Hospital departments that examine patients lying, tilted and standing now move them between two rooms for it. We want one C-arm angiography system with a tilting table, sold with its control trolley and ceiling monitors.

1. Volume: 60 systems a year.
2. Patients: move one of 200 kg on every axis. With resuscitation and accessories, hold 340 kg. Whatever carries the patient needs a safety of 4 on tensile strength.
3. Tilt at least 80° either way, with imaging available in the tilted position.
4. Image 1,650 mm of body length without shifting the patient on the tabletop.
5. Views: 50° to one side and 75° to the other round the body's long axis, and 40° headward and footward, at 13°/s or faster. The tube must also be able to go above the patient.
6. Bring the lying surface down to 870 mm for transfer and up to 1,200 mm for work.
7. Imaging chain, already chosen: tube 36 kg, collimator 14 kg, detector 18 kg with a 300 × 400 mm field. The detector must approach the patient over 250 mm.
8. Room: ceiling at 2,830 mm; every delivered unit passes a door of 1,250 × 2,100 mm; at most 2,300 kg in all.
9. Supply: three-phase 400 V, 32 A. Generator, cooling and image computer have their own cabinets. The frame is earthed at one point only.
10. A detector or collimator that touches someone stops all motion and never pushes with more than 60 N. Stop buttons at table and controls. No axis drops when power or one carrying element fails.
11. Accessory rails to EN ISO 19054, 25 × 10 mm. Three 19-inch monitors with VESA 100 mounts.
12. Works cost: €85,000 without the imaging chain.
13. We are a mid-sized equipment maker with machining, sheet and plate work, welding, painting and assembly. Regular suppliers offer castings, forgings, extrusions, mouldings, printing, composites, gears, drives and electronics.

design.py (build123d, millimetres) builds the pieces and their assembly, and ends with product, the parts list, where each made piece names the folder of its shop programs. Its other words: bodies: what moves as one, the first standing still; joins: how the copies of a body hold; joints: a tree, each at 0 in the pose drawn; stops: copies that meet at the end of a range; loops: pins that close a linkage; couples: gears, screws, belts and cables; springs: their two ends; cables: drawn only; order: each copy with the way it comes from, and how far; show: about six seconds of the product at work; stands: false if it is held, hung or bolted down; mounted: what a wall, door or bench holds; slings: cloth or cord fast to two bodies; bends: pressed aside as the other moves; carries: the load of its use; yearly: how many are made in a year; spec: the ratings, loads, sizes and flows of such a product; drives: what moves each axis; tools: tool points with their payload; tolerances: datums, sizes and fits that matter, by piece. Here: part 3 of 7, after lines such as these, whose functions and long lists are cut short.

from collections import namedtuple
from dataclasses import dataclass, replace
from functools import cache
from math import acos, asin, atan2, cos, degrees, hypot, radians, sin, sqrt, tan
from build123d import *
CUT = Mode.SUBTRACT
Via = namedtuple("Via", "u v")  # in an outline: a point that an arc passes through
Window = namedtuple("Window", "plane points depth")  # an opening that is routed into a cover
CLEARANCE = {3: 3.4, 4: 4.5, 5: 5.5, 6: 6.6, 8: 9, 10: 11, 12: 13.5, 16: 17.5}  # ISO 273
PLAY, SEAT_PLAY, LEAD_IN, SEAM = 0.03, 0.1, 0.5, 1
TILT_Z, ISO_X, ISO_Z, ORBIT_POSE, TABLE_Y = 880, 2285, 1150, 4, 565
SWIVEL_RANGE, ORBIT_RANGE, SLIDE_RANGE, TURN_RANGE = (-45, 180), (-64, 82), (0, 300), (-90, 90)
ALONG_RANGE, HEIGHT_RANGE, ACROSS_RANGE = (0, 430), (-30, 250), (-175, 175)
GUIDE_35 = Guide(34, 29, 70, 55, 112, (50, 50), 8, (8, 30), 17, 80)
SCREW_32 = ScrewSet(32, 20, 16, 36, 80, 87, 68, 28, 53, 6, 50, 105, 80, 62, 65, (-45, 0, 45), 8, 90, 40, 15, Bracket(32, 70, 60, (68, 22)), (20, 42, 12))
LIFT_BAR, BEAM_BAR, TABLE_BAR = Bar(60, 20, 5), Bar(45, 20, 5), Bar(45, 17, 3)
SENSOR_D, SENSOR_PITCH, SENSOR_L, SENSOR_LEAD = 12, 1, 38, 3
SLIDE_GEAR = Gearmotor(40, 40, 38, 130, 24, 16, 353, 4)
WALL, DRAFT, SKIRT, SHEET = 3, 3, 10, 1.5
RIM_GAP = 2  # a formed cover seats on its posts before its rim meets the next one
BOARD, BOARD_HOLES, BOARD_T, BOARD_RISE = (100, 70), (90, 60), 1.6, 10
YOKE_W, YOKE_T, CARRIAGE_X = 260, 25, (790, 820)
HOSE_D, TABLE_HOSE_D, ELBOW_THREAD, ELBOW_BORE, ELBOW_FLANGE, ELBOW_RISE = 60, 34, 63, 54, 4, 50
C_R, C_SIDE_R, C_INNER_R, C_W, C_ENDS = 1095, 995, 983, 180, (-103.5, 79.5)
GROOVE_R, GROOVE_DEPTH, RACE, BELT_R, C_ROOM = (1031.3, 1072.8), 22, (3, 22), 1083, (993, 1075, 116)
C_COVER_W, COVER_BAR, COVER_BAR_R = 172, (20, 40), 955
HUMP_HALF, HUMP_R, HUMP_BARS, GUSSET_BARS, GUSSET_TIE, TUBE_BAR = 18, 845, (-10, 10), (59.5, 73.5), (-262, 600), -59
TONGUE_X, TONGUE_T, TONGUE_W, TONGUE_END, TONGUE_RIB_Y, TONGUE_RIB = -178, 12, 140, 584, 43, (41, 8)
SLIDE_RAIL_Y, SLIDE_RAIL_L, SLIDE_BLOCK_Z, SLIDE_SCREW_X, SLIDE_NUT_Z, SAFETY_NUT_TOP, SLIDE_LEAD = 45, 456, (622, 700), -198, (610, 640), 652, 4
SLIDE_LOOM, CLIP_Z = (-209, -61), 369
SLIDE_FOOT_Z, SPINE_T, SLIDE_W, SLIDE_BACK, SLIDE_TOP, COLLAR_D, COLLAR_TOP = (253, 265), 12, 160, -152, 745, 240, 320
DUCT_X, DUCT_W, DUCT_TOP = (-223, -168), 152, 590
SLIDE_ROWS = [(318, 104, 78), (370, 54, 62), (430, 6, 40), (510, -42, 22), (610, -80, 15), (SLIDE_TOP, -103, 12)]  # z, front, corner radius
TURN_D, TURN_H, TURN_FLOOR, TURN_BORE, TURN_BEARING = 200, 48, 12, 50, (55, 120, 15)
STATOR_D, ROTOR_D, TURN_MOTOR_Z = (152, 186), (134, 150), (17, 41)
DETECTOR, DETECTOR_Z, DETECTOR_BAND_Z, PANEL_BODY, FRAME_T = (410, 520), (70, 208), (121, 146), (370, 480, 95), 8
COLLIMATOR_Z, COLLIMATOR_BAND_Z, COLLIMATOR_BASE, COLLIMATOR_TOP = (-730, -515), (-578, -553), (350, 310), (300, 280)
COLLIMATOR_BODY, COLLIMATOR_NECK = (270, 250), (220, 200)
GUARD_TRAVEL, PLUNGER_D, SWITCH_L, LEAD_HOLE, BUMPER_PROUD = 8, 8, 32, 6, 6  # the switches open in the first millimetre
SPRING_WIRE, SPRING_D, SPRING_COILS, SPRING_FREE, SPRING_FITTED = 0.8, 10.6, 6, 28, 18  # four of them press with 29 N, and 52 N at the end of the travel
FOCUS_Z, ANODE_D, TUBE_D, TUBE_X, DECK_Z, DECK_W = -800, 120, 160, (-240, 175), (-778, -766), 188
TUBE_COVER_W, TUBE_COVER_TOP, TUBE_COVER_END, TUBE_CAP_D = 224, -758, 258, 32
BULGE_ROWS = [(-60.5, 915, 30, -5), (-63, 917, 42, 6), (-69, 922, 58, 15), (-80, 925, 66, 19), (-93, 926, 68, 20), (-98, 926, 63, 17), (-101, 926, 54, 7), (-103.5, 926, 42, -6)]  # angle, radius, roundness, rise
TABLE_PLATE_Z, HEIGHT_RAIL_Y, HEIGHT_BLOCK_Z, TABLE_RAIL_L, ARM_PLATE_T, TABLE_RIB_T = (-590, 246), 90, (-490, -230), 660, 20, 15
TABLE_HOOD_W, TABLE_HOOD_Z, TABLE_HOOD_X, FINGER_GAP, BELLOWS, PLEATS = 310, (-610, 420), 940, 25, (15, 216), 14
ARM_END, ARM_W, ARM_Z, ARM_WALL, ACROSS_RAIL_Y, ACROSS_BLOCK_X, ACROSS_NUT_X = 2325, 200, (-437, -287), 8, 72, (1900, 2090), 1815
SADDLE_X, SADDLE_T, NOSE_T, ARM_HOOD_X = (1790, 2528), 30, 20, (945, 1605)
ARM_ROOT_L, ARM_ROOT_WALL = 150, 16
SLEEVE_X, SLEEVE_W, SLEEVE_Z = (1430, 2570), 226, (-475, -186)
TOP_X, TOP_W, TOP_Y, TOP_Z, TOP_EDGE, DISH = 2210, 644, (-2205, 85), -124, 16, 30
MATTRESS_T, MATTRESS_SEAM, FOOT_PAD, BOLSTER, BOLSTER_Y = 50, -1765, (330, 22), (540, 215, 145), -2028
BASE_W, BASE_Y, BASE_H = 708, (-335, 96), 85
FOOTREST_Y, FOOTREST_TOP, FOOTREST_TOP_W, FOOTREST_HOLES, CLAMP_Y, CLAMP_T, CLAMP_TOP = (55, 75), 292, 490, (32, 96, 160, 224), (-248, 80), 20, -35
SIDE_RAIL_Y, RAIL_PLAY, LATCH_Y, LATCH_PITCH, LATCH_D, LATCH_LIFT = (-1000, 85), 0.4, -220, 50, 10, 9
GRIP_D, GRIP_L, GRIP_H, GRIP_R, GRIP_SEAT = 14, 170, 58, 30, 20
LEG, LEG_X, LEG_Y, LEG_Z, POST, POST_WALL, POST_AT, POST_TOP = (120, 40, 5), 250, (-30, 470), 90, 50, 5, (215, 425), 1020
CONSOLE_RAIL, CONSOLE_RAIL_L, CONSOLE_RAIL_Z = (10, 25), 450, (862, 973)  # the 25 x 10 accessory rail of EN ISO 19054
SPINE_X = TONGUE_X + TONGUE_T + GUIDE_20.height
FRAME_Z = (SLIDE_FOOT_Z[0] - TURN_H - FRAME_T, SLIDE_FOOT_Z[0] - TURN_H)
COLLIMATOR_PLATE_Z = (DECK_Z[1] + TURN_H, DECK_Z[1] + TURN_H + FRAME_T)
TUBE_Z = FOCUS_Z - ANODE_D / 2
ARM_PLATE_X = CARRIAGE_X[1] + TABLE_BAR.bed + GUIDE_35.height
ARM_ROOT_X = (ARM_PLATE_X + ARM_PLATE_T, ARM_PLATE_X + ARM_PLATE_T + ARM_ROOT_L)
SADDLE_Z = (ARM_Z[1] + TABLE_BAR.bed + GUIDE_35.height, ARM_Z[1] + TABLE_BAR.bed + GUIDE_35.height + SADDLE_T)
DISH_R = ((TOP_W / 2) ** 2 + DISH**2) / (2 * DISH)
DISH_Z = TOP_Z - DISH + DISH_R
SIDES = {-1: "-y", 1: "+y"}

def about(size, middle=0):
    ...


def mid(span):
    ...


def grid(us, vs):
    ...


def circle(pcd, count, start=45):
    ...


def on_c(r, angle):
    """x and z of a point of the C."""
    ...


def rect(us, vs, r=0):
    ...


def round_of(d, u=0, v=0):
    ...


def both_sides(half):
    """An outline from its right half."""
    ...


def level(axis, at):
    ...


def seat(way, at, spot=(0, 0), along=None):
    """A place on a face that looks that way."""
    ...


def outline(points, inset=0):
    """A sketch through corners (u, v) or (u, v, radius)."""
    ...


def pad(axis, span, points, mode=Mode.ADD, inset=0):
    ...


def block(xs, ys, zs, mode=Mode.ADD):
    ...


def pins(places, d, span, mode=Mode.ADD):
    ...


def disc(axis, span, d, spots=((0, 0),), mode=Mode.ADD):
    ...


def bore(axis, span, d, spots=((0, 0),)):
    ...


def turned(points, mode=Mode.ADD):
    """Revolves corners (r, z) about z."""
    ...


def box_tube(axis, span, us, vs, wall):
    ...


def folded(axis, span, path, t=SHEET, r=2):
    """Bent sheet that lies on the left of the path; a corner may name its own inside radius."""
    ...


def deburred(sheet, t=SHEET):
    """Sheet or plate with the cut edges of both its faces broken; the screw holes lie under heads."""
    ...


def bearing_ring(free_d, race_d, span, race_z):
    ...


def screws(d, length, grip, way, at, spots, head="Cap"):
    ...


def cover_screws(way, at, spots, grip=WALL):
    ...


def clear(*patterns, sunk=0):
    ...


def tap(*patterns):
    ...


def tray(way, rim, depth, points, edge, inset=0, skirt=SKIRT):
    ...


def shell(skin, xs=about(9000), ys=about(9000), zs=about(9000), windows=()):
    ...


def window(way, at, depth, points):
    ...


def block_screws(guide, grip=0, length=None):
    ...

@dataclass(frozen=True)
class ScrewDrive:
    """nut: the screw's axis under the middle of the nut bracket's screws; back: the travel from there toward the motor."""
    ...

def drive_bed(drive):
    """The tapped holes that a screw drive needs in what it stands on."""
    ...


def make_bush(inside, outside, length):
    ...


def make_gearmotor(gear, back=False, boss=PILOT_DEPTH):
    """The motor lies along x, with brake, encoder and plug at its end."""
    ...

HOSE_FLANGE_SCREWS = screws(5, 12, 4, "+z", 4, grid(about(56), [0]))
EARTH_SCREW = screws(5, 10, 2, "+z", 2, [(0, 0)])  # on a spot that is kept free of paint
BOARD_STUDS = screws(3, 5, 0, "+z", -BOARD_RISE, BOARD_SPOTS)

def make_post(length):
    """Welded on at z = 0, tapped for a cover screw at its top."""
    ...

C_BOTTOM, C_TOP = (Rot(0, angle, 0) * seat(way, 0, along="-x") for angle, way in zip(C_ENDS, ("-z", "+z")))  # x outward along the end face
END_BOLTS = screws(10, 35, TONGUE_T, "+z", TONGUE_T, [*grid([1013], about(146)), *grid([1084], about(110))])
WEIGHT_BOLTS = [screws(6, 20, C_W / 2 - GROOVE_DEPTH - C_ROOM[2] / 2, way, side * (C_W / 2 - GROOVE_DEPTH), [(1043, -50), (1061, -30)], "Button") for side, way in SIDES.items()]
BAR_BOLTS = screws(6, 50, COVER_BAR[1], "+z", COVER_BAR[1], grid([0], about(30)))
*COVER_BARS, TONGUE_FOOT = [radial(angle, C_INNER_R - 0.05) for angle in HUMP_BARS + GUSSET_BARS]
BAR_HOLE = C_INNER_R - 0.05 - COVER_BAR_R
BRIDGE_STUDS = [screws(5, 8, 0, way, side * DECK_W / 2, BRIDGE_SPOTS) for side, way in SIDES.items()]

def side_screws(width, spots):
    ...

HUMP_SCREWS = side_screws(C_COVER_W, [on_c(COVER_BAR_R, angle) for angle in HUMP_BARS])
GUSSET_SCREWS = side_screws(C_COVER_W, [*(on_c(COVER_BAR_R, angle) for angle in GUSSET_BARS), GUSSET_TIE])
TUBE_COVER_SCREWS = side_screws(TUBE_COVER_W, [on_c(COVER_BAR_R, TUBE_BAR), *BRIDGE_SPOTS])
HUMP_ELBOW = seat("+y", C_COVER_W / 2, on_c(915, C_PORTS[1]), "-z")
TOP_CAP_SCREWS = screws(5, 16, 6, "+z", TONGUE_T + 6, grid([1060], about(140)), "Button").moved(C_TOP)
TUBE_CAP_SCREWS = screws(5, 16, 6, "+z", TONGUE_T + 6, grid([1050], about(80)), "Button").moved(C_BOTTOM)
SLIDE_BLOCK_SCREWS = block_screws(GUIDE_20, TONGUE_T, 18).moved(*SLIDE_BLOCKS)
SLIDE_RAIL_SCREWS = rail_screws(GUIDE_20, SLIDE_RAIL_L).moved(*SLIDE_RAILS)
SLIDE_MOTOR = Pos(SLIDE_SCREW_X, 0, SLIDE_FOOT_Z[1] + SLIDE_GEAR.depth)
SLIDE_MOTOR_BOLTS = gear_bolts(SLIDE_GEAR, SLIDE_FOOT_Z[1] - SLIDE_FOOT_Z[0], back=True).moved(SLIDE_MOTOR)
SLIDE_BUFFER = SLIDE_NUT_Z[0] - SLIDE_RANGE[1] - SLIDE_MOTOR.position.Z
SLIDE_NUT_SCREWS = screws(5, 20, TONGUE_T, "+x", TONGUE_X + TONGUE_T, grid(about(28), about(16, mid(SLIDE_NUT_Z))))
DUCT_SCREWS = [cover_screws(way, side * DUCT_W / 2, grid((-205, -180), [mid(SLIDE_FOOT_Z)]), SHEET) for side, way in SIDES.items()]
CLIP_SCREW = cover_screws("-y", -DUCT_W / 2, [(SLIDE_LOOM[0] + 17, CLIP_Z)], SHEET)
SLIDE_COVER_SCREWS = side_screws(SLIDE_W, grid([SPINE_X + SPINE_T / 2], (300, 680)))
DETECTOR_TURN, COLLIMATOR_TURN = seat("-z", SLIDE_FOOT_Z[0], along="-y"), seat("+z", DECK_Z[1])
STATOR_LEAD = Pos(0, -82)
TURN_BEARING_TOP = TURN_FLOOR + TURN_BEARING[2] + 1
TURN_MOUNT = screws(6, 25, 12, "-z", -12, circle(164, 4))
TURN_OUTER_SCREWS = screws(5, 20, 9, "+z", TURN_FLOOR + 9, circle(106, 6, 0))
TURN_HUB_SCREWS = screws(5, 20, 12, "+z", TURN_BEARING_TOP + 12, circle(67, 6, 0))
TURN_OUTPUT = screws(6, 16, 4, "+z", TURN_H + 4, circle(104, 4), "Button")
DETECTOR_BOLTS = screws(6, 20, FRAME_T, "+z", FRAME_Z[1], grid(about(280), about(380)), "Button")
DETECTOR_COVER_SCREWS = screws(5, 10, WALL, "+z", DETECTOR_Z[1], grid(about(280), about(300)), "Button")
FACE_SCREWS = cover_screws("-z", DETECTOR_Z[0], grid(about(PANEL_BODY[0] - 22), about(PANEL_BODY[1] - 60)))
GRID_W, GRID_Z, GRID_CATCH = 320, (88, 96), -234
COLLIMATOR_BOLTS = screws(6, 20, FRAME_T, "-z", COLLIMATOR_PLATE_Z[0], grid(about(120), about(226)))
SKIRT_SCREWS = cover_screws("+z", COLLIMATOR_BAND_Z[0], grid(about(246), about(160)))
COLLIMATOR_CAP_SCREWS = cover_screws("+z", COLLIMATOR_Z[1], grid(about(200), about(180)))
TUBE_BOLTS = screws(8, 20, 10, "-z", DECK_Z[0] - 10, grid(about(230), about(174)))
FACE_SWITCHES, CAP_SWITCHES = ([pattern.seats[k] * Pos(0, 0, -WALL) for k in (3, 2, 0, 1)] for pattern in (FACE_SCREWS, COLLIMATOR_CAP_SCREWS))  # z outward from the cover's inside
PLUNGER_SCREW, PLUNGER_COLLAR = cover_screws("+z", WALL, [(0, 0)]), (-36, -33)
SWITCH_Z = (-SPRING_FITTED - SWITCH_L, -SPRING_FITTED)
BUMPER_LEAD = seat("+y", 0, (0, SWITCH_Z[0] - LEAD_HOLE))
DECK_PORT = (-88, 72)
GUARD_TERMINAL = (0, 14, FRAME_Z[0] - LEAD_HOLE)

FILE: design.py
def make_cover_bar(width=C_COVER_W):
    with BuildPart() as part:
        block(about(COVER_BAR[0]), about(width - 2 * WALL), (0, COVER_BAR[1]))
        clear(BAR_BOLTS)
        tap(*side_screws(width, [(0, BAR_HOLE)]).values())
    return part.part


def make_tube_cover_bar():
    return make_cover_bar(TUBE_COVER_W)


def make_trim_weight():
    with BuildPart() as part:
        block(about(50, 1045), about(C_ROOM[2] - 0.2), (-100, 0))
        tap(*WEIGHT_BOLTS)
    return part.part


def make_tongue():
    """Shuts the upper end of the C and hangs down to carry the detector's guide blocks."""
    with BuildPart() as part:
        knee = -TONGUE_X * tan(radians(C_ENDS[1]))
        folded("y", about(C_W - 8), [on_c(C_R, C_ENDS[1]), (TONGUE_X, knee), (TONGUE_X, TONGUE_END)], TONGUE_T, 20)
        for side in SIDES:
            with Locations(C_TOP * Pos(C_SIDE_R + 3 - 300, side * (TONGUE_W / 2 + 20))):
                Box(600, 40, 300, mode=CUT)
        pad("x", about(40, TONGUE_X), rect(about(SLIDE_GEAR.side + 3), (0, SLIDE_NUT_Z[0] - 2), 3), CUT)
        clear(END_BOLTS.moved(C_TOP), SLIDE_BLOCK_SCREWS, SLIDE_NUT_SCREWS)
        tap(TOP_CAP_SCREWS)
    return part.part


def make_tongue_rib():
    """It stiffens the tongue inside the duct, and above the duct's travel stays it to a foot on the C."""
    with BuildPart() as part:
        back, top = TONGUE_X - TONGUE_RIB[0], -TONGUE_X * tan(radians(C_ENDS[1])) - 5
        foot = [(p.X, p.Z) for p in ((TONGUE_FOOT * Pos(-COVER_BAR[0] / 2, 0, z)).position for z in (2, COVER_BAR[1]))]
        pad("y", about(TONGUE_RIB[1]), [(back, TONGUE_END), (TONGUE_X, TONGUE_END), (TONGUE_X, top), *foot, (back, DUCT_TOP + SLIDE_RANGE[1] + 8, 5)])
    return part.part


def make_tongue_foot():
    return make_cover_bar()


def make_tube_bridge():
    """Shuts the lower end of the C; the tube hangs under its deck and the collimator turns on it."""
    with BuildPart() as part:
        knee = -DECK_Z[0] / tan(radians(C_ENDS[0]))
        folded("y", about(DECK_W), [(-135, DECK_Z[0]), (knee, DECK_Z[0]), on_c(C_R, C_ENDS[0])], TONGUE_T, 20)
        bore("z", DECK_Z, 70)
        bore("z", DECK_Z, 22, [DECK_PORT])  # for the collimator's cables
        pins([COLLIMATOR_TURN * STATOR_LEAD], 9, about(30), CUT)
        clear(END_BOLTS.moved(C_BOTTOM), TURN_MOUNT.moved(COLLIMATOR_TURN))
        tap(TUBE_BOLTS, *BRIDGE_STUDS, TUBE_CAP_SCREWS)
    return part.part


def make_tube_housing():
    with BuildPart() as part:
        disc("x", TUBE_X, TUBE_D, [(0, TUBE_Z)])
        fillet(part.edges().filter_by(GeomType.CIRCLE), 18)
        pad("z", (TUBE_Z, DECK_Z[0]), rect(about(260), about(100), 12))
        disc("x", (TUBE_X[0] - 25, TUBE_X[0] + 90), 48, grid(about(84), [TUBE_Z + 48]))  # high-voltage sockets
        bore("x", (-95, 95), ANODE_D + 16, [(0, TUBE_Z)])
        bore("x", (-150, 150), 60, [(0, TUBE_Z)])
        bore("z", (TUBE_Z, DECK_Z[0]), 44)  # beam port
        for x in about(230):
            pad("z", (DECK_Z[0] - TUBE_BOLTS.grip, DECK_Z[0]), rect(about(30, x), about(DECK_W + 4), 5))
        clear(TUBE_BOLTS)
    return part.part


def make_tube_insert():
    with BuildPart() as part:
        r = ANODE_D / 2 + 4
        turned([(0, -150), (30, -150), (30, -50), (8, -45), (8, -16), (r, -16), (r, -1), (30, 6), (6, 6), (6, 40), (r, 40), (r, 52), (30, 56), (30, 150), (0, 150)])
    return part.part


def turn_housing_bore():
    """From the open end to the floor."""
    top, stator, bearing = TURN_H - 2, STATOR_D[1] / 2 + PLAY, TURN_BEARING[1] / 2
    return [(stator + LEAD_IN, top), (stator, top - LEAD_IN), (stator, TURN_MOTOR_Z[0]), (stator - 4, TURN_MOTOR_Z[0]), (stator - 4, TURN_FLOOR + 3),
            (bearing + LEAD_IN, TURN_FLOOR + 3), (bearing, TURN_FLOOR + 3 - LEAD_IN), (bearing, TURN_FLOOR), (45, TURN_FLOOR), (45, 0)]


def make_turn_housing():
    with BuildPart() as part:
        turned([(TURN_D / 2, 0), (TURN_D / 2, TURN_H - 2), *turn_housing_bore()])
        pins([STATOR_LEAD], 9, (0, TURN_MOTOR_Z[0]), CUT)
        tap(TURN_MOUNT, TURN_OUTER_SCREWS)
    return part.part


def turn_hub_profiles():
    """Outside and bore, from the skirt to the output face."""
    (low, high), r, skirt = TURN_MOTOR_Z, ROTOR_D[0] / 2 - PLAY, TURN_BEARING[1] / 2 + 2
    outside = [(r - LEAD_IN, low), (r, low + LEAD_IN), (r, high), (ROTOR_D[1] / 2 - 1, high), (ROTOR_D[1] / 2 - 1, TURN_H)]
    return outside, [(skirt, low), (skirt, TURN_BEARING_TOP), (TURN_BORE / 2, TURN_BEARING_TOP), (TURN_BORE / 2, TURN_H)]


def make_turn_hub():
    with BuildPart() as part:
        outside, inside = turn_hub_profiles()
        turned(outside + inside[::-1])
        clear(TURN_HUB_SCREWS, sunk=12)
        tap(TURN_OUTPUT)
    return part.part


def make_turn_outer_ring():
    with BuildPart() as part:
        bearing_ring(TURN_BEARING[1], 86, (TURN_FLOOR, TURN_BEARING_TOP - 1), TURN_FLOOR + 8)
        clear(TURN_OUTER_SCREWS, sunk=8)
    return part.part


def make_turn_inner_ring():
    with BuildPart() as part:
        bearing_ring(TURN_BEARING[0], 86, (TURN_FLOOR + 1, TURN_BEARING_TOP), TURN_FLOOR + 8)
        tap(TURN_HUB_SCREWS)
    return part.part


def make_slide_foot():
    with BuildPart() as part:
        disc("z", SLIDE_FOOT_Z, TURN_D + 4)
        pad("z", SLIDE_FOOT_Z, rect((DUCT_X[0] + SHEET, 0), about(DUCT_W - 2 * SHEET), 4))
        bore("z", SLIDE_FOOT_Z, 60)
        pins([DETECTOR_TURN * STATOR_LEAD], 9, about(30), CUT)
        clear(TURN_MOUNT.moved(DETECTOR_TURN), SLIDE_MOTOR_BOLTS)
        tap(*DUCT_SCREWS)
    return part.part


def make_slide_spine():
    with BuildPart() as part:
        span = (SPINE_X, SPINE_X + SPINE_T)
        pad("x", span, rect(about(SLIDE_W - 2 * WALL), (SLIDE_FOOT_Z[1], SLIDE_TOP - 7)))
        pad("x", span, rect(about(SLIDE_GEAR.side + 6), (0, SLIDE_FOOT_Z[1] + 75), 8), CUT)
        pad("x", span, rect((-SLIDE_W, SLIDE_LOOM[1] + 13), (0, SLIDE_FOOT_Z[1] + 20), 6), CUT)  # for the cables
        pad("x", span, rect(about(42), SLIDE_NUT_Z, 7), CUT)  # for the driver
        tap(SLIDE_RAIL_SCREWS, *SLIDE_COVER_SCREWS.values())
    return part.part


def make_slide_rib():
    with BuildPart() as part:
        pad("y", about(8), [(0, 0), (90, 0), (90, 180), (34, 345), (13, 465), (0, 465)])
    return part.part


def make_slide_screw():
    with BuildPart() as part:
        disc("z", (-30 + PLAY, SLIDE_GEAR.shaft_l), SLIDE_GEAR.shaft_d)  # thread
        disc("z", (-30 + PLAY, -20 - PLAY), SLIDE_GEAR.shaft_d + 5)
        disc("z", (SAFETY_NUT_TOP - SLIDE_MOTOR.position.Z, SLIDE_GEAR.shaft_l), SLIDE_GEAR.shaft_d + 6)  # stop collar
    return part.part


def make_slide_nut():
    with BuildPart() as part:
        block((SLIDE_SCREW_X - 15, TONGUE_X), about(42), SLIDE_NUT_Z)
        disc("z", (SLIDE_NUT_Z[1], SAFETY_NUT_TOP), 28, [(SLIDE_SCREW_X, 0)])  # safety nut: it runs unloaded until the main nut's thread fails
        bore("z", (SLIDE_NUT_Z[0], SAFETY_NUT_TOP), SLIDE_GEAR.shaft_d + 2 * PLAY, [(SLIDE_SCREW_X, 0)])
        tap(SLIDE_NUT_SCREWS)
    return part.part


def slide_duct_sheet():
    with BuildPart() as part:
        (back, front), half = DUCT_X, DUCT_W / 2
        folded("z", (SLIDE_FOOT_Z[0] - 2, DUCT_TOP), [(front, half), (back, half), (back, -half), (front, -half)])
        bore("x", about(10, back), 11, [(0, SLIDE_MOTOR.position.Z - SLIDE_GEAR.depth / 2)])  # a hexagon key lifts the brake and winds the detector up by hand
        clear(*DUCT_SCREWS, CLIP_SCREW)
    return part.part


def make_slide_duct():
    return deburred(slide_duct_sheet())


def make_cable_clip():
    with BuildPart() as part:
        x, y = SLIDE_LOOM
        block((DUCT_X[0] + SHEET + 2, x + 23), (SHEET - DUCT_W / 2, y + 12), about(12, CLIP_Z))
        block(about(22, x), about(21, y), about(12, CLIP_Z), CUT)
        tap(CLIP_SCREW)
    return part.part


def make_slide_motor():
    with BuildPart() as part:
        add(make_gearmotor(SLIDE_GEAR, True, SLIDE_BUFFER))
        pad("x", about(12, -SLIDE_GEAR.side / 2), [(u, v - SLIDE_GEAR.depth / 2) for u, v in circle(7, 6)], CUT)  # hand drive
    return part.part


def slide_skin(inset):
    """Slim at the top, it sweeps forward into the round collar over the detector."""
    with BuildPart() as body:
        half, back = SLIDE_W / 2 - inset, SLIDE_BACK - inset
        sections = []
        for z, front, r in SLIDE_ROWS:
            nose = front - inset * (1.4 if z < 500 else 1.1)
            sections.append(level("z", z - inset * (z in (SLIDE_TOP, SLIDE_ROWS[0][0]))) * outline([(back, -half), (nose, -half, r - inset), (nose, half, r - inset), (back, half)]))
        loft(sections)
        block((back, 0), about(2 * half), (SLIDE_FOOT_Z[0] - inset, SLIDE_ROWS[0][0] - inset))
        turned([(0, SLIDE_FOOT_Z[0] - inset), (COLLAR_D / 2 - inset, SLIDE_FOOT_Z[0] - inset), (COLLAR_D / 2 - inset, COLLAR_TOP - inset, 8 - inset), (0, COLLAR_TOP - inset)])
    return body.part


def make_slide_cover():
    with BuildPart() as part:
        shell(slide_skin)
        clear(*SLIDE_COVER_SCREWS.values())
    return part.part


def turn_plate(zs, size, place):
    pad("z", zs, rect(*map(about, size), 15))
    bore("z", zs, TURN_BORE)
    clear(TURN_OUTPUT.moved(place), sunk=6)


def make_detector_frame():
    with BuildPart() as part:
        turn_plate(FRAME_Z, (310, 410), DETECTOR_TURN)
        for y in about(270):
            pad("z", FRAME_Z, rect(about(190), about(80, y), 20), CUT)
        clear(DETECTOR_BOLTS)
        tap(DETECTOR_COVER_SCREWS)
    return part.part


def make_guard_switch():
    with BuildPart() as part:
        disc("z", SWITCH_Z, SENSOR_D)
        bore("z", (PLUNGER_COLLAR[1], 0), PLUNGER_D + 2 * PLAY)
        bore("z", (PLUNGER_COLLAR[0] - GUARD_TRAVEL, PLUNGER_COLLAR[1]), PLUNGER_D + 2 + 2 * PLAY)
        block(about(SENSOR_D), about(1.5), about(3, SWITCH_Z[1]), CUT)  # for the driver
    return part.part


def make_guard_plunger():
    with BuildPart() as part:
        disc("z", (PLUNGER_COLLAR[1], 0), PLUNGER_D)
        disc("z", PLUNGER_COLLAR, PLUNGER_D + 2)
        tap(PLUNGER_SCREW)
    return part.part


def make_guard_spring():
    return make_bush(SPRING_D - 2 * SPRING_WIRE, SPRING_D, SPRING_FITTED)


def switch_seats(places):
    """With holes for the leads, to the far face and to the bumper."""
    pins(places, SENSOR_D, (SWITCH_Z[0], 0), CUT)
    pins(places, LEAD_HOLE, (-200, 0), CUT)
    pins([places[-1] * BUMPER_LEAD], LEAD_HOLE, about(64), CUT)


def bumper(zs, size, r, rim):
    """A band that feels a push from the side; the floating cover's rim dips into its groove."""
    points, groove = rect(*map(about, size), r), about(2 * GUARD_TRAVEL + 2, rim)
    pad("z", zs, points, inset=-BUMPER_PROUD)
    pad("z", groove, points, CUT, -2)
    pad("z", zs, points, inset=2 * WALL)


def make_flat_detector():
    with BuildPart() as part:
        pad("z", (DETECTOR_Z[0] + WALL + GUARD_TRAVEL + 1, FRAME_Z[0]), rect(*map(about, PANEL_BODY[:2]), 20))
        block(about(GRID_W - 12), about(DETECTOR[1]), (0, FRAME_Z[0] - PANEL_BODY[2]), CUT)
        block(about(GRID_W + 0.2), (-DETECTOR[1], PANEL_BODY[1] / 2 - 20), (GRID_Z[0], GRID_Z[1] + 0.1), CUT)  # runners for the grid
        block(about(GRID_W + 2), (GRID_CATCH - 0.1, GRID_CATCH + 9), (GRID_Z[0], GRID_Z[1] + 0.1), CUT)
        block(about(PANEL_BODY[0]), about(LEAD_HOLE, GUARD_TERMINAL[1]), (GUARD_TERMINAL[2], FRAME_Z[0]), CUT)  # for the guard's leads
        switch_seats(FACE_SWITCHES)
        tap(DETECTOR_BOLTS)
    return part.part


def make_scatter_grid():
    with BuildPart() as part:
        pad("z", GRID_Z, rect(about(GRID_W), (-DETECTOR[1] / 2 - 2, PANEL_BODY[1] / 2 - 20), 3))
        for side in SIDES:  # a finger grip, and a springy arm with a barb
            edge = side * GRID_W / 2
            pad("y", (-DETECTOR[1] / 2 - 8, -DETECTOR[1] / 2 - 1), rect(about(26, edge - side * 18), about(16, mid(GRID_Z)), 5))
            block(about(2, edge - side * 3), (-DETECTOR[1], GRID_CATCH + 50), GRID_Z, CUT)
            pad("z", GRID_Z, [(edge, GRID_CATCH), (edge + side * 0.7, GRID_CATCH), (edge + side * 0.7, GRID_CATCH + 2), (edge, GRID_CATCH + 8)])
        pad("y", (-DETECTOR[1] / 2 - 8, -DETECTOR[1] / 2 - 1), rect(about(40), about(14, mid(GRID_Z)), 5))  # pull tab
    return part.part


def detector_skin(inset):
    with BuildPart() as body:
        add(tray("+z", DETECTOR_BAND_Z[1], DETECTOR_Z[1] - DETECTOR_BAND_Z[1], rect(*map(about, DETECTOR), 30), 10, inset))
        add(tray("+z", DETECTOR_Z[1], SLIDE_FOOT_Z[0] - 4 - DETECTOR_Z[1], round_of(COLLAR_D - 2), 6, inset))
    return body.part


def detector_face_skin(inset):
    return tray("-z", DETECTOR_BAND_Z[0], DETECTOR_BAND_Z[0] - DETECTOR_Z[0], rect(*map(about, DETECTOR), 30), 12, inset)


DETECTOR_WINDOWS = [window("+z", SLIDE_FOOT_Z[0] - 4, 6, round_of(TURN_D + 8))]

GRID_SLOT = [window("-y", -DETECTOR[1] / 2, 8, rect(about(GRID_W + 10), (GRID_Z[0] - GUARD_TRAVEL - 1, GRID_Z[1] + 1.5), 4.5))]
KEYPADS = [Rot(0, 0, turn) * Pos(size / 2, 0, DETECTOR_BAND_Z[1]) * Rot(0, -DRAFT, 0) * seat("+x", 0, (0, 27)) for turn, size in ((0, DETECTOR[0]), (90, DETECTOR[1]), (270, DETECTOR[1]))]


def make_detector_cover():
    with BuildPart() as part:
        shell(detector_skin, zs=(DETECTOR_BAND_Z[1], C_R), windows=DETECTOR_WINDOWS)
        pins(DETECTOR_BOLTS.seats, 13, (-1, WALL + 1), CUT)  # these heads bear on the frame
        pins(KEYS + RELEASE_KEYS, 4.5, about(4 * WALL), CUT)  # for the keys' leads
        clear(DETECTOR_COVER_SCREWS)
    return part.part


def make_detector_face():
    with BuildPart() as part:
        shell(detector_face_skin, zs=(0, DETECTOR_BAND_Z[0]), windows=GRID_SLOT)
        clear(FACE_SCREWS)
    return part.part


def make_detector_bumper():
    with BuildPart() as part:
        bumper(DETECTOR_BAND_Z, DETECTOR, 30, DETECTOR_BAND_Z[0])
        pad("z", DETECTOR_BAND_Z, rect(*map(about, PANEL_BODY[:2]), 20), CUT)
    return part.part


KEYS = [side * place for side in KEYPADS for place in (Pos(-65, 12), Pos(-65, -12), Pos(-18, 0), Pos(72, 0) * Rot(0, 0, 90))]
RELEASE_KEYS = [side * Pos(48, 0) for side in KEYPADS]


def make_membrane_key():
    with BuildPart() as part:
        with BuildSketch():
            SlotOverall(40, 19)
        extrude(amount=2)
    return part.part


def make_release_key():
    with BuildPart() as part:
        disc("z", (0, 2), 16)
    return part.part


def make_collimator_plate():
    with BuildPart() as part:
        turn_plate(COLLIMATOR_PLATE_Z, (160, COLLIMATOR_BODY[1]), COLLIMATOR_TURN)
        clear(COLLIMATOR_BOLTS)
    return part.part


def make_collimator():
    with BuildPart() as part:
        pad("z", (COLLIMATOR_PLATE_Z[1], COLLIMATOR_BAND_Z[0] - WALL), rect(*map(about, COLLIMATOR_BODY), 25))
        pad("z", (COLLIMATOR_PLATE_Z[1], COLLIMATOR_Z[1] - WALL - GUARD_TRAVEL - 1), rect(*map(about, COLLIMATOR_NECK), 8))
        loft([level("z", z) * outline(rect(about(w), about(w))) for z, w in ((COLLIMATOR_PLATE_Z[1], 44), (COLLIMATOR_Z[1], 140))], mode=CUT)  # the beam's way
        switch_seats(CAP_SWITCHES)
        tap(COLLIMATOR_BOLTS, SKIRT_SCREWS)
    return part.part


DOSE_METER = rect(about(180), about(164), 10)


def make_dose_meter():
    with BuildPart() as part:
        pad("z", (COLLIMATOR_Z[1], COLLIMATOR_Z[1] + 12), DOSE_METER)
        chamfer(part.faces().sort_by(Axis.Z)[-1].edges(), 8)
    return part.part


def collimator_skin(inset):
    """A wide foot, a sloping shoulder and a narrower top."""
    low, top = COLLIMATOR_Z[0], COLLIMATOR_BAND_Z[0]
    rows = [(low - SKIRT, COLLIMATOR_BASE, -0.5), (low + 65 - inset / 4, COLLIMATOR_BASE, 3), (low + 105 - inset / 4, COLLIMATOR_TOP, -2), (top - inset, COLLIMATOR_TOP, 0.5)]
    with BuildPart() as body:
        loft([level("z", z) * outline(rect(*(about(s - 2 * (less + inset)) for s in size), 28 - inset)) for z, size, less in rows], ruled=True)
        fillet(body.faces().sort_by(Axis.Z)[-1].edges(), 6 - inset)
    return body.part


def collimator_cap_skin(inset):
    return tray("+z", COLLIMATOR_BAND_Z[1], COLLIMATOR_Z[1] - COLLIMATOR_BAND_Z[1], rect(*map(about, COLLIMATOR_TOP), 28), 22, inset)


SKIRT_WINDOWS = [window("+z", COLLIMATOR_BAND_Z[0], 6, rect(*(about(s + 2) for s in COLLIMATOR_NECK), 8))]
COLLIMATOR_WINDOWS = [window("+z", COLLIMATOR_Z[1], 6, rect(about(160), about(144), 5))]


def make_collimator_skirt():
    with BuildPart() as part:
        shell(collimator_skin, zs=(COLLIMATOR_Z[0], 0), windows=SKIRT_WINDOWS)
        clear(SKIRT_SCREWS)
    return part.part


def make_collimator_cap():
    with BuildPart() as part:
        shell(collimator_cap_skin, zs=(COLLIMATOR_BAND_Z[1], 0), windows=COLLIMATOR_WINDOWS)
        clear(COLLIMATOR_CAP_SCREWS)
    return part.part


def make_collimator_bumper():
    with BuildPart() as part:
        bumper(COLLIMATOR_BAND_Z, COLLIMATOR_TOP, 28, COLLIMATOR_BAND_Z[1])
        pad("z", COLLIMATOR_BAND_Z, rect(*map(about, COLLIMATOR_NECK), 8), CUT)
        for x in about(246):
            pad("z", COLLIMATOR_BAND_Z, rect(about(32, x - 8 * x / abs(x)), about(176), 4), CUT)  # room for the skirt's screws
    return part.part


def half_depth(width):
    """From the face of a half cover to its rim."""
    return (width - RIM_GAP) / 2


def c_trim(side, width, first, last):
    """Cuts a cover back to the C: to its flank along the face, and to its crown where a wall crosses it."""
    crown, flank, out = C_INNER_R - SEAM, C_SIDE_R - 4 * SEAM, C_R
    middle = (first + last) / 2
    points = [on_c(crown, first - 6), on_c(crown, first + 1), on_c(flank, first + 3), Via(*on_c(flank, middle)), on_c(flank, last - 3), on_c(crown, last - 1), on_c(crown, last + 6),
              on_c(out, last + 6), Via(*on_c(out, middle)), on_c(out, first - 6)]
    return window(SIDES[side], side * width / 2, half_depth(width), [(*p, 30) if k in (1, 5) else p for k, p in enumerate(points)])


def hump_skin(side, inset):
    r, half = C_SIDE_R + 30, HUMP_HALF + 1.5
    return tray(SIDES[side], 0, C_COVER_W / 2, [(*on_c(r, -half), 14), Via(-HUMP_R, 0), (*on_c(r, half), 14), (-r - 25, 0, 900)], 8, inset)


def hump_windows(side):
    return [c_trim(side, C_COVER_W, 1 - HUMP_HALF, HUMP_HALF - 1)] + [Window(Plane(HUMP_ELBOW), round_of(ELBOW_THREAD + 1), 6)] * (side > 0)


def gusset_skin(side, inset):
    points = [(-157, 1030, 14), (-400, 990, 200), (-566, 880, 14), (-502, 730, 300), (-420, 625, 300), (-335, 561, 30), (-157, 561, 14)]
    return tray(SIDES[side], 0, C_COVER_W / 2, points, 8, inset)


def gusset_windows(side):
    mouth = [(-130, 750), (-171, 750, 11), (-205, 574, 11), (-228, 574, 11), (-228, 535), (-130, 535)]
    return [c_trim(side, C_COVER_W, 56, 81), window(SIDES[side], side * C_COVER_W / 2, half_depth(C_COVER_W), mouth)]


def tube_skin(side, inset):
    points = [(TUBE_COVER_END + 40, TUBE_COVER_TOP, 14), (-535, TUBE_COVER_TOP, 80), (-660, -810, 14), Via(*on_c(1040, -80)), (TUBE_COVER_END + 40, -1000, 14)]
    with BuildPart() as body:
        rings = [Plane(Rot(0, angle, 0) * Pos(-r, side * (TUBE_COVER_W / 2 + rise - size))) * Face(Wire.make_circle(size - inset)) for angle, r, size, rise in BULGE_ROWS]
        loft(rings)
        split(bisect_by=Plane(seat(SIDES[side], side * TUBE_COVER_W / 3)))
        add(tray(SIDES[side], 0, TUBE_COVER_W / 2, points, 8, inset))
    return body.part


def tube_windows(side):
    return [c_trim(side, TUBE_COVER_W, -112, -53), window(SIDES[side], side * TUBE_COVER_W / 2, half_depth(TUBE_COVER_W), rect(about(TURN_D + 12), about(26, TUBE_COVER_TOP - 2), 10.5))]


def half_cover(side, skin, windows, pattern, xs=about(9000)):
    with BuildPart() as part:
        shell(lambda inset: skin(side, inset), xs, (side * RIM_GAP / 2, side * 200), windows=windows(side))
        clear(pattern[side])
    return part.part


def make_cable_housing_head():
    return half_cover(-1, hump_skin, hump_windows, HUMP_SCREWS)


def make_cable_housing_foot():
    return half_cover(1, hump_skin, hump_windows, HUMP_SCREWS)


def make_slide_housing_head():
    return half_cover(-1, gusset_skin, gusset_windows, GUSSET_SCREWS)


def make_slide_housing_foot():
    return half_cover(1, gusset_skin, gusset_windows, GUSSET_SCREWS)


def make_tube_cover_head():
    return half_cover(-1, tube_skin, tube_windows, TUBE_COVER_SCREWS, (-C_R, TUBE_COVER_END))


def make_tube_cover_foot():
    return half_cover(1, tube_skin, tube_windows, TUBE_COVER_SCREWS, (-C_R, TUBE_COVER_END))


def screw_wells(pattern, skin):
    """Bosses that reach from a cap's face down to the plate that it is screwed to."""
    with BuildPart(mode=Mode.PRIVATE) as wells:
        pins(pattern.seats, 17, (-pattern.grip, 80))
        add(skin, mode=Mode.INTERSECT)
    add(wells.part)
    pins(pattern.seats, 11, (0, 80), CUT)
    clear(pattern)


def make_tube_end_cap():
    with BuildPart() as part:
        rim = TUBE_COVER_END + SEAM
        points = rect(about(TUBE_COVER_W), (on_c(C_R, C_ENDS[0])[1] - 8, TUBE_COVER_TOP), 18)
        shell(lambda inset: tray("+x", rim, TUBE_CAP_D, points, 14, inset), xs=(rim, C_R))
        screw_wells(TUBE_CAP_SCREWS, tray("+x", rim, TUBE_CAP_D, points, 14, 1))
    return part.part


def make_top_end_cap():
    with BuildPart() as body:
        low, high = on_c(C_SIDE_R - 1, C_ENDS[1] + 0.05), on_c(C_R + 3, C_ENDS[1] + 0.05)
        pad("y", about(C_W), [low, (-156, low[1] + 4), (-156, high[1] + 8, 10), high])
    with BuildPart() as part:
        add(body.part)
        with Locations(C_TOP * Pos(C_R + 0.5 - 100, 0)):
            Box(200, C_W - 7, 2 * TONGUE_T, mode=CUT)
        pins(END_BOLTS.moved(C_TOP).seats, 18, (-1, 11), CUT)
        pins(TOP_CAP_SCREWS.seats, 11, (0, 40), CUT)
        clear(TOP_CAP_SCREWS)
    return part.part


# ======== Table: origin level with the tilt axis, in the middle plane of the arm and the plane of the stand's back
HEIGHT_RAILS = [seat("+x", CARRIAGE_X[1] + TABLE_BAR.bed, (y, mid(HEIGHT_BLOCK_Z) + mid(HEIGHT_RANGE)), "+z") for y in about(2 * HEIGHT_RAIL_Y)]
HEIGHT_BLOCKS = [seat("+x", CARRIAGE_X[1] + TABLE_BAR.bed, spot, "+z") for spot in grid(about(2 * HEIGHT_RAIL_Y), HEIGHT_BLOCK_Z)]
HEIGHT_BLOCK_SCREWS = block_screws(GUIDE_35, ARM_PLATE_T, 30).moved(*HEIGHT_BLOCKS)
HEIGHT_DRIVE = ScrewDrive(SCREW_32, seat("-z", HEIGHT_BLOCK_Z[1], (ARM_PLATE_X - SCREW_32.bracket.top, 0), "+y"), HEIGHT_RANGE[1], HEIGHT_RANGE[1] - HEIGHT_RANGE[0])
HEIGHT_NUT_SCREWS = HEIGHT_DRIVE.bracket_screws(ARM_PLATE_T, 35)
TABLE_POSTS = [*grid(about(230), [205]), *grid(about(60), [TABLE_PLATE_Z[0] + 12])]
TABLE_HOOD_SCREWS = cover_screws("+x", TABLE_HOOD_X, TABLE_POSTS)
ARM_SLOT_Z = (ARM_Z[0] + HEIGHT_RANGE[0] - FINGER_GAP, ARM_Z[1] + HEIGHT_RANGE[1] + FINGER_GAP)
TABLE_HOOD_SLOT = [window("+x", TABLE_HOOD_X, 6, rect(about(ARM_W + 8), ARM_SLOT_Z, 6))]
TABLE_HOSE_FLANGE = seat("-x", CARRIAGE_X[0], (0, -520))
TABLE_BOARD = seat("+x", CARRIAGE_X[1] + BOARD_RISE, (88, 140), "+z")
TABLE_PLATE_EARTH = seat("+x", CARRIAGE_X[1], (-110, 130))
TABLE_BACK_SCREWS = cover_screws("-x", CARRIAGE_X[0] - SHEET, grid(about(200), [TABLE_PLATE_Z[1] + 25]), SHEET)
ACROSS_RAILS = [Pos(mid(ACROSS_BLOCK_X), y, ARM_Z[1] + TABLE_BAR.bed) for y in about(2 * ACROSS_RAIL_Y)]
ACROSS_BLOCKS = [Pos(x, y, ARM_Z[1] + TABLE_BAR.bed) for y, x in grid(about(2 * ACROSS_RAIL_Y), ACROSS_BLOCK_X)]
ACROSS_BLOCK_SCREWS = block_screws(GUIDE_35, 20, 30).moved(*ACROSS_BLOCKS)
ACROSS_DRIVE = ScrewDrive(SCREW_32, seat("+x", ACROSS_NUT_X, (0, SADDLE_Z[0] - SCREW_32.bracket.top)), -ACROSS_RANGE[0], ACROSS_RANGE[1] - ACROSS_RANGE[0])
ACROSS_NUT_SCREWS = ACROSS_DRIVE.bracket_screws(20, 35)
ARM_HOOD_SCREWS = cover_screws("+z", ARM_Z[1] + SHEET, grid((ARM_HOOD_X[0] + 60, ARM_HOOD_X[1] - 60), about(150)), SHEET)
NOSE_X = (SADDLE_X[1] - NOSE_T, SADDLE_X[1])
NOSE_EARTH = seat("-x", NOSE_X[0], (-65, -400))
NOSE_BOLTS = screws(8, 35, 20, "+z", SADDLE_Z[0] + 20, grid([mid(NOSE_X)], about(140)))
STOP_PANEL, STOP_PANEL_SIZE = seat("+x", NOSE_X[1], (0, -335)), (130, 190)
PANEL_SEATS = [Pos(u, v, SLEEVE_X[1] - NOSE_X[1]) for u, v in [(0, 40), *grid(about(72), [-36])]]
STOP_PANEL_SCREWS = screws(5, 30, NOSE_T, "-z", -NOSE_T, grid([0], about(160)))
SLEEVE_SCREWS = side_screws(SLEEVE_W, [*grid([mid(NOSE_X)], (-400, -260)), *grid((1850, 2160), [SADDLE_Z[0] + 8])])
TOP_BOLTS = screws(12, 45, 20, "+z", SADDLE_Z[1] + 20, grid([TOP_X + dx for dx in (-170, -55, 55, 170)], (-85, 65)))
TOP_ROOT = (about(400, TOP_X), (-105, TOP_Y[1]))
BASE_SCREWS = cover_screws("+z", SADDLE_Z[1] + WALL, grid(about(500, TOP_X), (-80, 50)))
FOOTREST_W = TOP_W + 1
SIDE_RAIL_Z = about(CONSOLE_RAIL[1], TOP_Z - TOP_EDGE / 2)
CLAMP_SIDES = [Pos(TOP_X + side * (FOOTREST_W + CLAMP_T) / 2, 0, 0) for side in SIDES]
LATCH_X = TOP_W / 2 + CONSOLE_RAIL[0] - 1
LATCHES = [Pos(TOP_X + side * LATCH_X, LATCH_Y, CLAMP_TOP) for side in SIDES]
LATCH_THREAD, LATCH_TIP = screws(12, 18, 0, "+z", 0, [(0, 0)]), SIDE_RAIL_Z[1] + 1 - LATCH_LIFT - CLAMP_TOP
FOOTREST_SPOTS = grid([mid(FOOTREST_Y)], (-56, -14))
FOOTREST_BOLTS = [screws(10, 45, CLAMP_T, way, TOP_X + side * (FOOTREST_W / 2 + CLAMP_T), FOOTREST_SPOTS, "Button") for side, way in ((-1, "-x"), (1, "+x"))]
GRIP_AT = Pos(0, FOOTREST_Y[0] - 25 - GRIP_L / 2, CLAMP_TOP)


def table_plate_blank():
    with BuildPart() as part:
        pad("x", CARRIAGE_X, rect(about(YOKE_W + 10), (TABLE_PLATE_Z[0], TABLE_PLATE_Z[1] + 40), 10))
        drive_bed(HEIGHT_DRIVE)
        pins([TABLE_HOSE_FLANGE], TABLE_HOSE_D + 2, about(100), CUT)
        tap(TABLE_BACK_SCREWS, BOARD_STUDS.moved(TABLE_BOARD), EARTH_SCREW.moved(TABLE_PLATE_EARTH), HOSE_FLANGE_SCREWS.moved(TABLE_HOSE_FLANGE))
    return part.part


def make_table_plate():
    return deburred(table_plate_blank(), CARRIAGE_X[1] - CARRIAGE_X[0])


def table_rib_blank():
    with BuildPart() as part:
        pad("y", about(TABLE_RIB_T), [(0, 0), (-45, 0), (-45, -60), (-12, -330), (0, -330)])
    return part.part


def make_table_rib():
    return deburred(table_rib_blank(), TABLE_RIB_T)


def make_table_post():
    return make_post(TABLE_HOOD_X - WALL - CARRIAGE_X[1])


TABLE_HOOD_OUTLINE = rect(about(TABLE_HOOD_W), TABLE_HOOD_Z, 26)


def table_hood_skin(inset):
    return tray("+x", CARRIAGE_X[0], TABLE_HOOD_X - CARRIAGE_X[0], TABLE_HOOD_OUTLINE, 12, inset)


def make_table_hood():
    with BuildPart() as part:
        shell(table_hood_skin, xs=(CARRIAGE_X[0] + RIM_GAP, ISO_X), windows=TABLE_HOOD_SLOT)
        clear(TABLE_HOOD_SCREWS)
    return part.part


def table_back_sheet():
    with BuildPart() as part:
        half, low = TABLE_HOOD_W / 2, TABLE_PLATE_Z[1] + 12
        pad("x", (CARRIAGE_X[0] - SHEET, CARRIAGE_X[0]), both_sides([(half, low, 3), (half, TABLE_HOOD_Z[1], 26)]))
        clear(TABLE_BACK_SCREWS)
    return part.part


def make_table_hood_back():
    return deburred(table_back_sheet())


def make_arm_plate():
    with BuildPart() as part:
        span = (ARM_PLATE_X, ARM_PLATE_X + ARM_PLATE_T)
        pad("x", span, rect(about(260), (HEIGHT_BLOCK_Z[0] - 45, HEIGHT_BLOCK_Z[1] + 56), 10))
        pad("x", span, rect(about(150), about(100, mid(ARM_Z)), 20), CUT)
        clear(HEIGHT_BLOCK_SCREWS, HEIGHT_NUT_SCREWS)
    return part.part


def make_bellows(low, high):
    """Pleated cloth from the arm to beyond one end of the hood's slot: it shuts the slot at every height."""
    with BuildPart() as part:
        front, rise, cloth = TABLE_HOOD_X - WALL, (high - low) / (2 * PLEATS), 0.5
        across = cloth * hypot(BELLOWS[0], rise) / rise
        folds = [(front - BELLOWS[0] if k % 2 else front - across - 0.5, low + k * rise) for k in range(2 * PLEATS + 1)]
        pad("y", about(BELLOWS[1]), folds + [(x + across, z) for x, z in reversed(folds)])
        for zs in ((low, low + 1), (high - 1, high)):
            block((front - BELLOWS[0], front), about(BELLOWS[1]), zs)
        block((front - 0.5, front), about(BELLOWS[1]), (high - 1, high + 12) if high > ARM_SLOT_Z[1] else (low - 12, low + 1))  # it sticks to the hood here
    return part.part


def make_arm_root():
    """Welded from four plates, with its corners rounded to match the arm."""
    with BuildPart() as part:
        (low, top), wall = ARM_Z, ARM_ROOT_WALL
        pad("x", ARM_ROOT_X, rect(about(ARM_W), ARM_Z, 1.5 * ARM_WALL))
        pad("x", ARM_ROOT_X, rect(about(ARM_W - 2 * wall), (low + wall, top - wall), 6), CUT)
        tap(ARM_HOOD_SCREWS)
    return part.part


def make_table_arm():
    with BuildPart() as part:
        box_tube("x", (ARM_ROOT_X[1], ARM_END), about(ARM_W), ARM_Z, ARM_WALL)
        bore("z", about(3 * ARM_WALL, ARM_Z[1]), 40, [(1180, 0)])  # cable port
        drive_bed(ACROSS_DRIVE)
        tap(ARM_HOOD_SCREWS)
    return part.part


def arm_hood_sheet():
    with BuildPart() as part:
        low, top = ARM_Z[1], ARM_Z[1] + 90
        folded("x", ARM_HOOD_X, [(-86, low), (-58, low), (-58, top), (58, top), (58, low), (86, low)])
        clear(ARM_HOOD_SCREWS)
    return part.part


def make_arm_hood():
    return deburred(arm_hood_sheet())


def make_saddle():
    with BuildPart() as part:
        block(SADDLE_X, about(SLEEVE_W - 2 * WALL), SADDLE_Z)
        clear(ACROSS_BLOCK_SCREWS, ACROSS_NUT_SCREWS, NOSE_BOLTS, sunk=12)
        tap(TOP_BOLTS, BASE_SCREWS, *SLEEVE_SCREWS.values())
    return part.part


def make_nose_plate():
    with BuildPart() as part:
        pad("x", NOSE_X, rect(about(SLEEVE_W - 2 * WALL), (-440, SADDLE_Z[0]), 5))
        pins([STOP_PANEL], 120, about(3 * NOSE_T), CUT)
        clear(STOP_PANEL_SCREWS.moved(STOP_PANEL))
        tap(NOSE_BOLTS, EARTH_SCREW.moved(NOSE_EARTH), *SLEEVE_SCREWS.values())
    return part.part


def make_stop_panel():
    """Two accessory sockets, and the seat of the stop button."""
    with BuildPart() as part:
        top = SLEEVE_X[1] - NOSE_X[1]
        pad("z", (0, top), rect(*map(about, STOP_PANEL_SIZE), 10))
        pins(PANEL_SEATS, 22, (-top, 0), CUT)
        tap(STOP_PANEL_SCREWS)
    return part.part


def make_stop_button():
    with BuildPart() as part:
        turned([(0, -15), (11, -15), (11, 0), (15, 0), (15, 10), (20, 10), (20, 22, 8), (0, 22)])
    return part.part


def make_reset_button():
    with BuildPart() as part:
        turned([(0, -15), (11, -15), (11, 0), (14, 0), (14, 4), (11, 4), (11, 6), (0, 6)])
    return part.part


def make_panel_socket():
    with BuildPart() as part:
        turned([(0, -15), (11, -15), (11, 0), (15, 0), (15, 6), (9, 6), (9, -5), (0, -5)])
    return part.part


def sleeve_skin(side, inset):
    (back, nose), (low, top) = SLEEVE_X, SLEEVE_Z
    chin = low - 28
    points = [(back - 40, low, 25), (nose - 185, low, 25), (nose - 150, chin, 30), (nose - 35, chin, 40), (nose, chin + 50, 60), (nose, top - 40, 60), (nose - 15, top, 25), (back - 40, top, 25)]
    return tray(SIDES[side], 0, SLEEVE_W / 2, points, 10, inset)


def sleeve_windows(side):
    mouth = rect((SADDLE_X[0] - 12, SADDLE_X[1] + 12), (SADDLE_Z[0] + 15, 0), 11)
    panel = rect(about(26, SLEEVE_X[1] - 3), about(STOP_PANEL_SIZE[1] + 2, STOP_PANEL.position.Z), 10.5)
    return [window(SIDES[side], side * SLEEVE_W / 2, half_depth(SLEEVE_W), mouth), window(SIDES[-side], 0, STOP_PANEL_SIZE[0] / 2 + 1, panel)]


def make_sleeve_head():
    return half_cover(-1, sleeve_skin, sleeve_windows, SLEEVE_SCREWS, (SLEEVE_X[0], 2 * ISO_X))


def make_sleeve_foot():
    return half_cover(1, sleeve_skin, sleeve_windows, SLEEVE_SCREWS, (SLEEVE_X[0], 2 * ISO_X))


def top_section(belly, wider=0, lower=0):
    left, right = about(TOP_W + 2 * wider, TOP_X)
    low = TOP_Z - TOP_EDGE - lower
    return [(left, low), Via(TOP_X, TOP_Z - DISH - belly), (right, low), (right, TOP_Z + 60), (left, TOP_Z + 60)]


def dish(rise, mode):
    """The round that lies rise over the tabletop's hollow face."""
    r, half = DISH_R - rise, TOP_W / 2 + 100
    edge = DISH_Z - sqrt(r**2 - half**2)
    pad("y", (TOP_Y[0] - 200, 300), [(TOP_X - half, edge), Via(TOP_X, DISH_Z - r), (TOP_X + half, edge), (TOP_X + half, 300), (TOP_X - half, 300)], mode)


def make_tabletop():
    with BuildPart() as part:
        pad("y", TOP_Y, top_section(24))
        block(*TOP_ROOT, (SADDLE_Z[1], TOP_Z))
        dish(0, CUT)
        clear(TOP_BOLTS, sunk=40)
        for side in SIDES:  # accessory rails 25 x 10 to EN ISO 19054, laminated on, with notches for the footrest and a stop at the foot end
            xs = about(CONSOLE_RAIL[0], TOP_X + side * (TOP_W + CONSOLE_RAIL[0]) / 2)
            block(xs, SIDE_RAIL_Y, SIDE_RAIL_Z)
            block(xs, (CLAMP_Y[1], SIDE_RAIL_Y[1]), (SIDE_RAIL_Z[1], SIDE_RAIL_Z[1] + 10))
            bore("z", about(2 * LATCH_LIFT, SIDE_RAIL_Z[1]), LATCH_D + 0.2, grid([TOP_X + side * LATCH_X], range(LATCH_Y, SIDE_RAIL_Y[0], -LATCH_PITCH)))
    return part.part


def base_skin(inset):
    return tray("-z", SADDLE_Z[1] + BASE_H, BASE_H, rect(about(BASE_W, TOP_X), BASE_Y, 22), 16, inset)


BASE_WINDOWS = [
    window("-z", SADDLE_Z[1], 26, rect(about(408, TOP_X), (TOP_ROOT[1][0] - 4, TOP_ROOT[1][1] + 2), 5)),
    window("-y", BASE_Y[0], 26, [(*p, 5) if k in (0, 2) else p for k, p in enumerate(top_section(27, CLAMP_T + 2.5, 19))]),
]


def make_table_base():
    with BuildPart() as part:
        shell(base_skin, zs=(-TILT_Z, SADDLE_Z[1] + BASE_H), windows=BASE_WINDOWS)
        clear(BASE_SCREWS)
    return part.part


def cushion(ys, rise, thickness, width=TOP_W - 2):
    with BuildPart() as part:
        add(tray("+z", TOP_Z + rise, thickness + 20, rect(about(width, TOP_X), ys, 24), 0, skirt=DISH + 10))
        dish(rise, Mode.INTERSECT)
        dish(rise + thickness, CUT)
        fillet(part.faces().sort_by(SortBy.AREA)[-2:].sort_by(Axis.Z)[-1].edges(), 9)
    return part.part


def make_head_mattress():
    return cushion((TOP_Y[0], MATTRESS_SEAM - 2), 0, MATTRESS_T)


def make_body_mattress():
    return cushion((MATTRESS_SEAM + 2, TOP_Y[1]), 0, MATTRESS_T)


def make_foot_pad():
    return cushion((FOOTREST_Y[0] - 20 - FOOT_PAD[0], FOOTREST_Y[0] - 20), MATTRESS_T, FOOT_PAD[1], TOP_W - 30)


def make_bolster():
    with BuildPart() as part:
        length, width, height = BOLSTER
        low = TOP_Z - DISH + MATTRESS_T
        near, far = about(width, BOLSTER_Y)
        pad("x", about(length, TOP_X), [(near - 3, low - 10), (near + 14, low + height, 95), (far - 14, low + height, 95), (far + 3, low - 10)])
        add(tray("+z", low, 2 * height, rect(about(length - 2, TOP_X), about(2 * width, BOLSTER_Y)), 0), mode=Mode.INTERSECT)
        ends = part.faces().sort_by(Axis.X)
        fillet([e for e in ends[0].edges() + ends[-1].edges() if e.center().Z > low], 8)
        dish(MATTRESS_T, Mode.INTERSECT)
    return part.part


def make_footrest():
    """It passes over the mattress."""
    with BuildPart() as part:
        (left, right), (a, b), low = about(FOOTREST_W, TOP_X), about(FOOTREST_TOP_W, TOP_X), TOP_Z + MATTRESS_T + 3
        pad("y", FOOTREST_Y, [(left, low), Via(TOP_X, low - DISH), (right, low), (right, 15, 60), (b, FOOTREST_TOP, 30), (a, FOOTREST_TOP, 30), (left, 15, 60)])
        bore("y", FOOTREST_Y, 18, grid([TOP_X], FOOTREST_HOLES))
        tap(*FOOTREST_BOLTS)
    return part.part


def clamp_outline():
    (head, foot), low, ear = CLAMP_Y, SIDE_RAIL_Z[0] - 10, FOOTREST_Y[0] - 5
    return [(head, low, 10), (foot, low, 8), (foot, 2, 10), (ear, 2, 10), (ear, CLAMP_TOP, 11), (head, CLAMP_TOP, 10)]


def footrest_clamp(side):
    """Its groove slides on the tabletop's rail."""
    with BuildPart() as part:
        latch, core, floor = CLAMP_SIDES[side > 0].inverse() * LATCHES[side > 0], (LATCH_D + 0.3) / 2, LATCH_TIP - 2
        pad("x", about(CLAMP_T), clamp_outline())
        block(about(2 * CONSOLE_RAIL[0], -side * CLAMP_T / 2), CLAMP_Y, about(CONSOLE_RAIL[1] + RAIL_PLAY, mid(SIDE_RAIL_Z)), CUT)
        bore("x", about(CLAMP_T), CLEARANCE[10], FOOTREST_SPOTS)
        pins([GRIP_AT * Pos(0, y) for y in about(GRIP_L)], GRIP_D + 0.5, (-GRIP_SEAT, 0), CUT)
        pins([latch], LATCH_THREAD.d, (-LATCH_THREAD.length - 4, 0), CUT)
        pins([latch], 2 * core, (floor, 0), CUT)
        with Locations(latch * Pos(0, 0, floor)):
            Cone(0, core, core / tan(radians(59)), align=(Align.CENTER, Align.CENTER, Align.MAX), mode=CUT)
    return part.part


def make_footrest_clamp_inner():
    return footrest_clamp(-1)


def make_footrest_clamp_outer():
    return footrest_clamp(1)


def make_latch_sleeve():
    with BuildPart() as part:
        disc("z", (-LATCH_THREAD.length, 0), LATCH_THREAD.d)
        pad("z", (0, 5), circle(16, 6, 30))
        bore("z", about(50), 6 + 2 * PLAY)
    return part.part


def make_latch_pin():
    """Its own spring holds it down in a notch of the rail."""
    with BuildPart() as part:
        r, neck = LATCH_D / 2, -LATCH_THREAD.length - LATCH_LIFT
        turned([(0, LATCH_TIP), (r - 1, LATCH_TIP), (r, LATCH_TIP + 1), (r, neck), (3, neck), (3, 5), (7, 5), (7, 11), (10, 13), (10, 19, 3), (0, 19)])
    return part.part


def bent(path, r, d, wall=0):
    """Rod or tube along a path of corners."""
    with BuildLine(mode=Mode.PRIVATE) as line:
        FilletPolyline(*path, radius=r)
    with BuildSketch(Plane(path[0], z_dir=Vector(path[1]) - Vector(path[0])), mode=Mode.PRIVATE) as section:
        Circle(d / 2)
        if wall:
            Circle(d / 2 - wall, mode=CUT)
    sweep(section.sketch, line.wire())


GRIP_PATH = [(0, -GRIP_L / 2, -GRIP_SEAT), (0, -GRIP_L / 2, GRIP_H), (0, GRIP_L / 2, GRIP_H), (0, GRIP_L / 2, -GRIP_SEAT)]


def make_footrest_grip():
    with BuildPart() as part:
        bent(GRIP_PATH, GRIP_R, GRIP_D)
    return part.part


# ======== Control trolley: origin on the floor between its front castors, y to its back
LEG_TOP = LEG_Z + LEG[1]
JUNCTION_TOP = LEG_TOP + 110
CASTOR_STUDS = screws(10, 15, 0, "-z", LEG_Z, grid([0], (LEG_Y[0] + 45, LEG_Y[1] - 45)))
CASTORS = CASTOR_STUDS.moved(Pos(-LEG_X, 0), Pos(LEG_X, 0)).seats
CASTOR_D = 75
CASTOR_AXLE = seat("+x", 0, (18, LEG_Z - CASTOR_D / 2))
CROSS_X, CROSS_Y = about(2 * LEG_X - LEG[0]), 330
JUNCTION_SCREWS = screws(5, 12, 3, "+z", LEG_TOP + 3, grid(about(300), [CROSS_Y + 42]))
PEDAL_TRAY_W, PEDAL_TRAY_Y, PEDAL_TRAY_Z, PEDAL_TRAY_T, TRAY_CHEEK_T = 370, (0, CROSS_Y - LEG[0] / 2), 22, 5, 3
RAIL_Y = (POST_AT[1] - POST / 2 - CONSOLE_RAIL[0], POST_AT[1] - POST / 2)
RAIL_X = (POST_AT[0] + POST / 2 - 8 - CONSOLE_RAIL_L, POST_AT[0] + POST / 2 - 8)
CONSOLE_XS = (-120, -10, 100)
